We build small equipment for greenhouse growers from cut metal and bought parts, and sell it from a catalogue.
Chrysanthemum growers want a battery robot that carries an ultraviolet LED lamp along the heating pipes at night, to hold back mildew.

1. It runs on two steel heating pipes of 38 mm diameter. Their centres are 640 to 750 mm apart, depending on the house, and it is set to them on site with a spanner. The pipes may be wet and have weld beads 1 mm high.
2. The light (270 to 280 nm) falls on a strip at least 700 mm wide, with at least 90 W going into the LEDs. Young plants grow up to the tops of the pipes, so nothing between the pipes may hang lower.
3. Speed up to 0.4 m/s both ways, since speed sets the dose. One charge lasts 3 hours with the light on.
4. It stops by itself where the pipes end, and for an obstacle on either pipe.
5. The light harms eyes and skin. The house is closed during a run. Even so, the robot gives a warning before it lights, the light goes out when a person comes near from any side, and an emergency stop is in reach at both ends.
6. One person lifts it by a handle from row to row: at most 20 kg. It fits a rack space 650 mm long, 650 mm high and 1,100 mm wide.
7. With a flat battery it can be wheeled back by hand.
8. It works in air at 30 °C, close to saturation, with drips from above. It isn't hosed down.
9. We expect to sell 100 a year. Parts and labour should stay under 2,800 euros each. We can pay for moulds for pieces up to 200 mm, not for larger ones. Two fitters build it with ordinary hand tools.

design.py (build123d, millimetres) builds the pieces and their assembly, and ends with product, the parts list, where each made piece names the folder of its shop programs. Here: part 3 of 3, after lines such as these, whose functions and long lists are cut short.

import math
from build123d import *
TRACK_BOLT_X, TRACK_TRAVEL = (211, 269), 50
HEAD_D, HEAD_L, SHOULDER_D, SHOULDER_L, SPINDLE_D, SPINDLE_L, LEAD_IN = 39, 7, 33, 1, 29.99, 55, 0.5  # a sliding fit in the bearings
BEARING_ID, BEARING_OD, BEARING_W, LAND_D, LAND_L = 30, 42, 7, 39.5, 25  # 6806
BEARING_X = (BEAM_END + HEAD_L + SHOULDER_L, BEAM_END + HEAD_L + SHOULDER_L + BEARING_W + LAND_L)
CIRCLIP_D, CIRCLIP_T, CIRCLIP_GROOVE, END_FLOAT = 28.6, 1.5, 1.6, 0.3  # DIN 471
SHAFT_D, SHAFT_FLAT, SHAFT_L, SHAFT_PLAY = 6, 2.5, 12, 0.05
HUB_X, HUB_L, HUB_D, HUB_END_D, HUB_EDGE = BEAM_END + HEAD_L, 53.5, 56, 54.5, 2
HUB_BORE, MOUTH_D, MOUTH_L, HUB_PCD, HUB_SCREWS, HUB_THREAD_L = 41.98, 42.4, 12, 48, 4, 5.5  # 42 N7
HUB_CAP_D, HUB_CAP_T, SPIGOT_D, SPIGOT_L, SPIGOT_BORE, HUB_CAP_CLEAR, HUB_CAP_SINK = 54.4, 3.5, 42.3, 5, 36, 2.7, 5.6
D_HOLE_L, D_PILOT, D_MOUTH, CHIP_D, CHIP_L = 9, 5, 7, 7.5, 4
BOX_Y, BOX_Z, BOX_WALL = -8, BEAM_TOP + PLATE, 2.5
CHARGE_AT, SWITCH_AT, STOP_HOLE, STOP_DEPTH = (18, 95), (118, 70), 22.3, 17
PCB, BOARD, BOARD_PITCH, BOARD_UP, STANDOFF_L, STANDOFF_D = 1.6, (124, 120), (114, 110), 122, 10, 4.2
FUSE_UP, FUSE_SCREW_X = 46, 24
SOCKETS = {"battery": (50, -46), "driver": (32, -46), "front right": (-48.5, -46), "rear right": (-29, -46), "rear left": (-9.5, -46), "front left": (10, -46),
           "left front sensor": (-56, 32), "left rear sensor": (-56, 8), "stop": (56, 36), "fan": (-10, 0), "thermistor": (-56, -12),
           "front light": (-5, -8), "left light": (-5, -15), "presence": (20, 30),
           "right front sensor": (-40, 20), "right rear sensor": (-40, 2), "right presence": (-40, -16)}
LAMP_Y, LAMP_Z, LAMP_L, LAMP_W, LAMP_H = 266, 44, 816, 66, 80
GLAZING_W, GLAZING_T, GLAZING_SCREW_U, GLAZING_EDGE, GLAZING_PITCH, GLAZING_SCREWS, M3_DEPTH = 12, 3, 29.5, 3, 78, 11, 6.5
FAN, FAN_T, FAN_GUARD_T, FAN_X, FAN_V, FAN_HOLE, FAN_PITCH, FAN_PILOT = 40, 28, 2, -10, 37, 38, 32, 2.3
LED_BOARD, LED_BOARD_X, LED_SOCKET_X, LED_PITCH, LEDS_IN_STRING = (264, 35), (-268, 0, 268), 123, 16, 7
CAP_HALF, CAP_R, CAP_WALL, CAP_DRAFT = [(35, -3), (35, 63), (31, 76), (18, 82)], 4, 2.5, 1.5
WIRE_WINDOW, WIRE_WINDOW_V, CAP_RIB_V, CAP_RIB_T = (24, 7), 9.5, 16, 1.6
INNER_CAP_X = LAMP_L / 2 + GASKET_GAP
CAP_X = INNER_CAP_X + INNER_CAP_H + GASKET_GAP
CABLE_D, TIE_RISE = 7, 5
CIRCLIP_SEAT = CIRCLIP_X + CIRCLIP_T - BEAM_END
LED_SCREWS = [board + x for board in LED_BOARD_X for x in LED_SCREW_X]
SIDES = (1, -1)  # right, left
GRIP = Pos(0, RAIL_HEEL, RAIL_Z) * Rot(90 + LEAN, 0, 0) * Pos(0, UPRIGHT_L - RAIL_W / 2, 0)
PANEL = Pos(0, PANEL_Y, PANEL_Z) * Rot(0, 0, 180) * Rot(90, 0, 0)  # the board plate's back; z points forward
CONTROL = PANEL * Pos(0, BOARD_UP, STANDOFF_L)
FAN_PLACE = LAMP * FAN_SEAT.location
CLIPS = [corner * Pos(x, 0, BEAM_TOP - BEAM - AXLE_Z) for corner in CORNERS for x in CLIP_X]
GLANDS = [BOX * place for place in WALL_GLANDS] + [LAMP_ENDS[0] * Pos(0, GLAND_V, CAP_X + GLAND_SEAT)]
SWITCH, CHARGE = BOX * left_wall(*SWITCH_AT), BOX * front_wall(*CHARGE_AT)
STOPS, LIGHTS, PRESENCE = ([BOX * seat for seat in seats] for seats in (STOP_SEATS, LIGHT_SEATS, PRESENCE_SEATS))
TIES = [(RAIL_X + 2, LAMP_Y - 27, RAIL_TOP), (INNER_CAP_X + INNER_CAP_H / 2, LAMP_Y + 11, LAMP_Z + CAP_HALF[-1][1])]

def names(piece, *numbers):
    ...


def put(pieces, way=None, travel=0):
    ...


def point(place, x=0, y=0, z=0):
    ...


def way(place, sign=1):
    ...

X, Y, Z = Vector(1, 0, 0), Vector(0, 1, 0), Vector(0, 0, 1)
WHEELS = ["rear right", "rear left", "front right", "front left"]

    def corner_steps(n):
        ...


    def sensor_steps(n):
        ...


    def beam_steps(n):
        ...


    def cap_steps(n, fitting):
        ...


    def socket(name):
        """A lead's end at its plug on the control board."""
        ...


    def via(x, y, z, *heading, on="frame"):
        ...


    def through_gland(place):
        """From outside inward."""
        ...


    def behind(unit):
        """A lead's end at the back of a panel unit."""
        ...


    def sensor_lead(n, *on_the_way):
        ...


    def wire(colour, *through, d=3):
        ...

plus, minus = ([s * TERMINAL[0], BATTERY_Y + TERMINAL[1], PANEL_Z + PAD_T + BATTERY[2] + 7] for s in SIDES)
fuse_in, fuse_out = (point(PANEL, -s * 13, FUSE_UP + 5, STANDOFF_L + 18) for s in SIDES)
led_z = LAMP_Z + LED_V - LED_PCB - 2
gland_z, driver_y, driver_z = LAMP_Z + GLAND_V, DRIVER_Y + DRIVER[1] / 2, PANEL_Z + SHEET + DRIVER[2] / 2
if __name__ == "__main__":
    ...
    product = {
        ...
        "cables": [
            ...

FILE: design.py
            wire("black", *sensor_lead(0, via(-85, 207, 171, 1, 0.1, 0)), via(0, 112, 220, 1, -0.3, 0.7), socket("left front sensor"), d=3.5),
            wire("black", *sensor_lead(1, via(85, 207, 171, -1, 0.1, 0)), via(62, 122, 200, 0, -0.2, 1), socket("right front sensor"), d=3.5),
            wire("black", *sensor_lead(2, via(-122, -40, 166, 0, 1, 0), via(-121, 34, 171, 0, 1, 0)), via(-52, 78, 180, 0.6, 1, 0.3), via(15, 96, 205, 1, 0, 0.3), socket("left rear sensor"), d=3.5),
            wire("black", *sensor_lead(3, via(122, -40, 166, 0, 1, 0), via(121, 34, 171, 0, 1, 0)), via(60, 70, 185, -0.5, 0.6, 1), socket("right rear sensor"), d=3.5),
            wire("black", ["frame", point(FAN_PLACE, 10, FAN / 2, 6), [0, 0, 1]], *through_gland(GLANDS[1]), via(4, 112, 180, 0, -0.6, 1), socket("fan"), d=3.5),
            wire("#f08a1e", via(15, driver_y, driver_z, 0, 1, 0), via(-14, 120, 146, -0.5, 0.2, 1), ["frame", point(GLANDS[0], z=-10), way(GLANDS[0])], ["frame", point(GLANDS[0], z=24), way(GLANDS[0])],
                 via(20, 237, 164, 1, 0.3, -0.35), via(84, 240, 148, 1, 0, 0), via(*TIES[0][:2], TIES[0][2] + TIE_RISE, 1, 0, 0), via(233, 255, 147, 1, 0.17, 0), via(330, 271, 143, 1, 0.11, -0.09),
                 via(*TIES[1][:2], TIES[1][2] + TIE_RISE, 1, 0, -0.05), via(447, 273, 124, 1, -0.1, -0.6), via(468, 268, 101, 0, -0.1, -1), via(450, LAMP_Y, gland_z, -1, 0, 0),
                 via(CAP_X, LAMP_Y, gland_z, -1, 0, 0), d=CABLE_D),
            wire("white", via(21, driver_y, driver_z, 0, 1, 0), via(58, 100, 160, 0.2, 0, 1), socket("thermistor"), d=2.8),
            wire("grey", [*socket("driver")[:2], [0, 1, 0]], via(-32, 104, 135, 0, 0, -1), via(-32, driver_y, driver_z, 0, -1, 0), d=4.5),
            wire("red", ["frame", plus, [0, 1, 0]], via(46, 48, 287, 0, 1, 0), via(46, 108, 215, 0, 0, -1), via(28, 94, 152, -0.7, -0.5, -1), ["frame", fuse_in, [0, -1, 0]]),
            wire("red", ["frame", fuse_out, [0, 1, 0]], ["frame", point(SWITCH, y=-6, z=-BOX_WALL - 24), way(SWITCH)]),
            wire("red", ["frame", point(SWITCH, y=6, z=-BOX_WALL - 24), way(SWITCH, -1)], via(-40, 100, 165, 0, -1, 0), socket("battery")),
            wire("black", ["frame", minus, [0, 1, 0]], via(-44, 48, 287, 0, 1, 0), via(-62, 88, 215, 0, 0, -1), ["frame", point(CONTROL, SOCKETS["battery"][0] + 4, SOCKETS["battery"][1], 14), [0, -1, 0]]),
            wire("red", ["frame", point(CHARGE, x=-2, z=-16), way(CHARGE, -1)], via(12, 100, 140, -0.5, -1, -0.4), ["frame", point(PANEL, 13, FUSE_UP - 5, STANDOFF_L + 18), [0, -1, 0]], d=2.5),
            wire("black", ["frame", point(CHARGE, x=2, z=-16), way(CHARGE, -1)], via(0, 104, 262, -0.5, -0.6, 1), via(-34, 48, 287, -0.1, -1, 0), ["frame", [minus[0] + 3, *minus[1:]], [0, -1, 0]], d=2.5),
            wire("grey", behind(STOPS[0]), via(-44, 96, 228, 0.3, -1, 0.8), socket("stop"), d=3.5),
            wire("grey", ["frame", point(STOPS[1], x=10, z=3 - STOP_DEPTH), [0, 0, 1]], via(-73, -110, 244, 0, 1, 0), via(-73, 85, 244, 0, 1, 0),
                 ["frame", point(STOPS[0], x=10, z=3 - STOP_DEPTH), [0, 0, -1]], d=3.5),
            wire("grey", behind(LIGHTS[0]), via(30, 108, 196, -0.6, -1, 0.4), socket("front light")),
            wire("grey", ["frame", point(LIGHTS[1], y=10, z=3 - STOP_DEPTH), [0, 1, 0]], via(-40, 86, 208, 1, 0, -0.2), socket("left light")),
            wire("grey", behind(PRESENCE[0]), via(-34, 116, 205, 0.4, -0.6, 1), socket("presence"), d=3.5),
            wire("grey", ["frame", point(PRESENCE[1], y=10, z=3 - STOP_DEPTH), [0, 1, 0]], ["frame", point(PRESENCE[0], y=-10, z=3 - STOP_DEPTH), [0, 0, -1]], d=3.5),
            wire("grey", ["frame", point(PRESENCE[3], x=10, z=3 - STOP_DEPTH), [-1, 0, 0]], via(-56, -168, 175, -1, 0, 0.1), via(-73, -148, 182, 0, 1, 0.1), via(-73, 40, 187, 0, 1, 0),
                 ["frame", point(PRESENCE[1], y=-10, z=3 - STOP_DEPTH), [0, 1, 0]], d=3.5),
            wire("grey", behind(PRESENCE[2]), socket("right presence"), d=3.5),
            wire("white", via(CAP_X, LAMP_Y, gland_z, -1, 0, -1), via(CAP_X - 2, LAMP_Y, gland_z - 10, 0.2, 0, -1), via(CAP_X + 2, LAMP_Y, LAMP_Z + CAP_RIB_V, 0, 0, -1),
                 via(INNER_CAP_X + CAP_WALL, LAMP_Y, LAMP_Z + WIRE_WINDOW_V, -1, 0, 0), via(LED_BOARD_X[2] + LED_SOCKET_X, LAMP_Y, led_z, -1, 0, 0), d=2.8),
            *[wire("white", via(a + LED_SOCKET_X, LAMP_Y, led_z, 1, 0, 0), via(b - LED_SOCKET_X, LAMP_Y, led_z, 1, 0, 0), d=2.8) for a, b in zip(LED_BOARD_X, LED_BOARD_X[1:])],
        ],
        "order": [
            put(["End plate-1"]), put(names("Side tube", 1, 2), Y, 20), put(["End plate-2"], Y, 20),
            {"group": "lead tray", "steps": [put(["Lead tray-1"]), put(names("Clinch nut", 1, 2, 3, 4), -Z, 10)]}, put(["@lead tray"], -Z, 20), put(names("Box support", 1, 2), Z, 20),
            *beam_steps(1), *beam_steps(2), *[step for n in range(1, 5) for step in corner_steps(n)], put(names("Lead clip", *range(1, len(CLIPS) + 1)), -Z, 15),
            put(names("P-clip", 5, 6, 7, 8), Z, 15), put(names("Clip screw, thread lock", 5, 6, 7, 8), Z, 15),
            {"group": "box", "steps": [put(["Battery box-1"]), put(names("Motor socket", 1, 2, 3, 4), -Z, 15), put(names("Panel nut", 3, 4, 5, 6), Z, 210),
                                       put(["Cable gland-5"], way(GLANDS[4]), 20), {"put": ["Gland nut-5"], "path": [[20, 0, 0.45], [0, 0, 130]]},
                                       put(["Cable gland-6"], way(GLANDS[5]), 20), {"put": ["Gland nut-6"], "path": [[-20, 0, 0.45], [0, 0, 130]]},
                                       put(["Warning light-2"], way(LIGHTS[1]), 25), {"put": ["Ring nut-4"], "path": [[20, 0, 0.45], [0, 0, 100]]}]},
            put(["@box"], Z, 40), put(names("Motor plug", 1, 2, 3, 4), -Z, 15), put(["Battery tray-1"], Z, 210),
            {"group": "electronics", "steps": [
                put(["Board plate-1"]), put(names("Standoff", *range(1, 8)), -Y, 15), put(["LED driver-1"], Y, 70), put(names("Driver screw, thread lock", 1, 2), -Z, 15),
                put(["Control board-1", "Main fuse holder-1"], Y, 20), put(names("Board screw, thread lock", *range(1, 8)), Y, 15)]},
            put(["@electronics"], Z, 210), put(names("Button screw", 1, 2, 3, 4), Z, 220), put(names("Lock nut", 1, 2, 3, 4), -Z, 40),
            {"put": ["Main switch-1"], "path": [[35, 0, 0.8], [0, 0, 150]]}, put(["Panel nut-1"], way(SWITCH), 30),

            put([*names("Stop button", 1, 2), "Presence sensor-2"], way(STOPS[0]), 25), {"put": names("Ring nut", 1, 2, 6), "path": [[20, 0, 0.45], [0, 0, 130]]},
            put(["Presence sensor-3"], way(PRESENCE[2]), 25), {"put": ["Ring nut-7"], "path": [[-20, 0, 0.45], [0, 0, 130]]},
            put(["Presence sensor-4"], way(PRESENCE[3]), 25), {"put": ["Ring nut-8"], "path": [[0, 20, 0.45], [0, 0, 170]]},
            put([*names("Cable gland", 1, 2, 3, 4), "Charge socket-1", "Warning light-1", "Presence sensor-1"], way(CHARGE), 25),
            {"put": [*names("Gland nut", 1, 2, 3, 4), "Panel nut-2", *names("Ring nut", 3, 5)], "path": [[0, -20, 0.45], [0, 0, 170]]},
            put(["Battery pad-1"], Z, 210), put(["Battery-1"], Z, 210), {"put": ["Battery strap-1"], "in_place": "threaded"}, put(["Strap buckle-1"], Z, 20),
            {"group": "handle", "steps": [
                put(["Handle bar-2"]), put(names("Rail", 1, 2), way(GRIP), 20), put(["Handle bar-1"], way(GRIP), 20),
                put(names("Handle screw", 1, 2), way(GRIP), 30), put(names("Handle nut, thread lock", 1, 2), way(GRIP, -1), 15),
                *[step for n in range(1, 5) for step in sensor_steps(n)]]},
            put(["@handle"], Z, 200), *[{"put": names("Star knob", n, n + 2), "path": [[0, 0, 20], [60 * s, 0, 0]]} for n, s in enumerate(SIDES, 1)],
            {"group": "window", "steps": [put(["Window-1"]), put(["Window seal-1"], Y, 10), put(["Window seal-2"], -Y, 10),
                                          put(["Window end seal-1"], X, 10), put(["Window end seal-2"], -X, 10)]},
            {"group": "lamp", "steps": [
                put(["Lamp housing-1"]), put(names("Reflector", 1, 2), -Z, 25), put(names("Thermal pad", 1, 2, 3), -Z, 25), put(names("LED board", 1, 2, 3), -Z, 25),
                put(names("Board screw, thread lock", *range(8, 8 + len(LED_SCREWS))), -Z, 30), put(["@window"], -Z, 15), put(names("Glazing bar", 1, 2), -Z, 15),
                put(names("Glazing screw, thread lock", *range(1, 2 * GLAZING_SCREWS + 1)), -Z, 15), put(["Fan-1"], -Y, 20), put(["Fan guard-1"], -Y, 10), put(names("Fan screw", 1, 2, 3, 4), -Y, 45),
                put(["Lamp shoe-1"], X, 310), put(["Lamp shoe-2"], -X, 310), put(names("Shoe set screw, thread lock", 1, 2, 3, 4), Z, 15),
                *cap_steps(1, "Cable gland-7"), *cap_steps(2, "Breather vent-1")]},
            put(["@lamp"], Y, 80), put(names("Star knob", 5, 6), Z, 20), {"put": names("Cable tie", 1, 2), "in_place": "tied"},
            put(["Battery box lid-1"], Z, 40),
        ],
        "tolerances": {
            "Wheel carrier": {"general": "ISO 2768-mK", "datums": [[HEAD_L + SHOULDER_L, 0, SHOULDER_D / 2 - 0.5], [SPINDLE_L / 2, 0, SPINDLE_D / 2]], "features": [
                {"at": [SPINDLE_L / 2, 0, SPINDLE_D / 2], "size": "js6", "ra": 0.8}, {"at": [CIRCLIP_SEAT, 0, CIRCLIP_D / 2 + 0.3], "place": 0.1}]},
            "Hub": {"general": "ISO 2768-mK", "datums": [[LAND_D / 2 + 0.6, 0, SHOULDER_L + BEARING_W], [HUB_BORE / 2, 0, BEARING_W / 2]], "features": [
                *[{"at": [HUB_BORE / 2, 0, x + BEARING_W / 2 - HUB_X], "size": "JS7", "ra": 0.8} for x in BEARING_X],
                {"at": [LAND_D / 2 + 0.6, 0, BEARING_X[1] - HUB_X], "place": 0.05}, {"at": [MOUTH_D / 2, 0, HUB_L - MOUTH_L / 2], "size": "H8"}]},
            "Hub cap": {"general": "ISO 2768-mK", "datums": [[(SPIGOT_D + HUB_CAP_D) / 4, HUB_CAP_SINK, 0], [SPIGOT_D / 2, 0, -0.7]], "features": [
                {"at": [SPIGOT_D / 2, 0, -0.7], "size": "h8"}, {"at": [-(SHAFT_D + SHAFT_PLAY) / 2, 0, D_HOLE_L / 2], "position": 0.2}]},
        },
        "show": [{"move": {f"{w} track": TRACK_TRAVEL for w in WHEELS}, "seconds": 0.7}, {"move": {f"{w} track": 0 for w in WHEELS}, "seconds": 0.7},
                 {"light": True, "seconds": 0.4}, {"move": {"roll": 450}, "seconds": 2.2}, {"move": {"roll": 0}, "seconds": 2.2}, {"light": False, "seconds": 0.3}],
        "spec": {"grams": 17500, "volts": 25.6, "watts": 140, "run_hours": 3},
    }
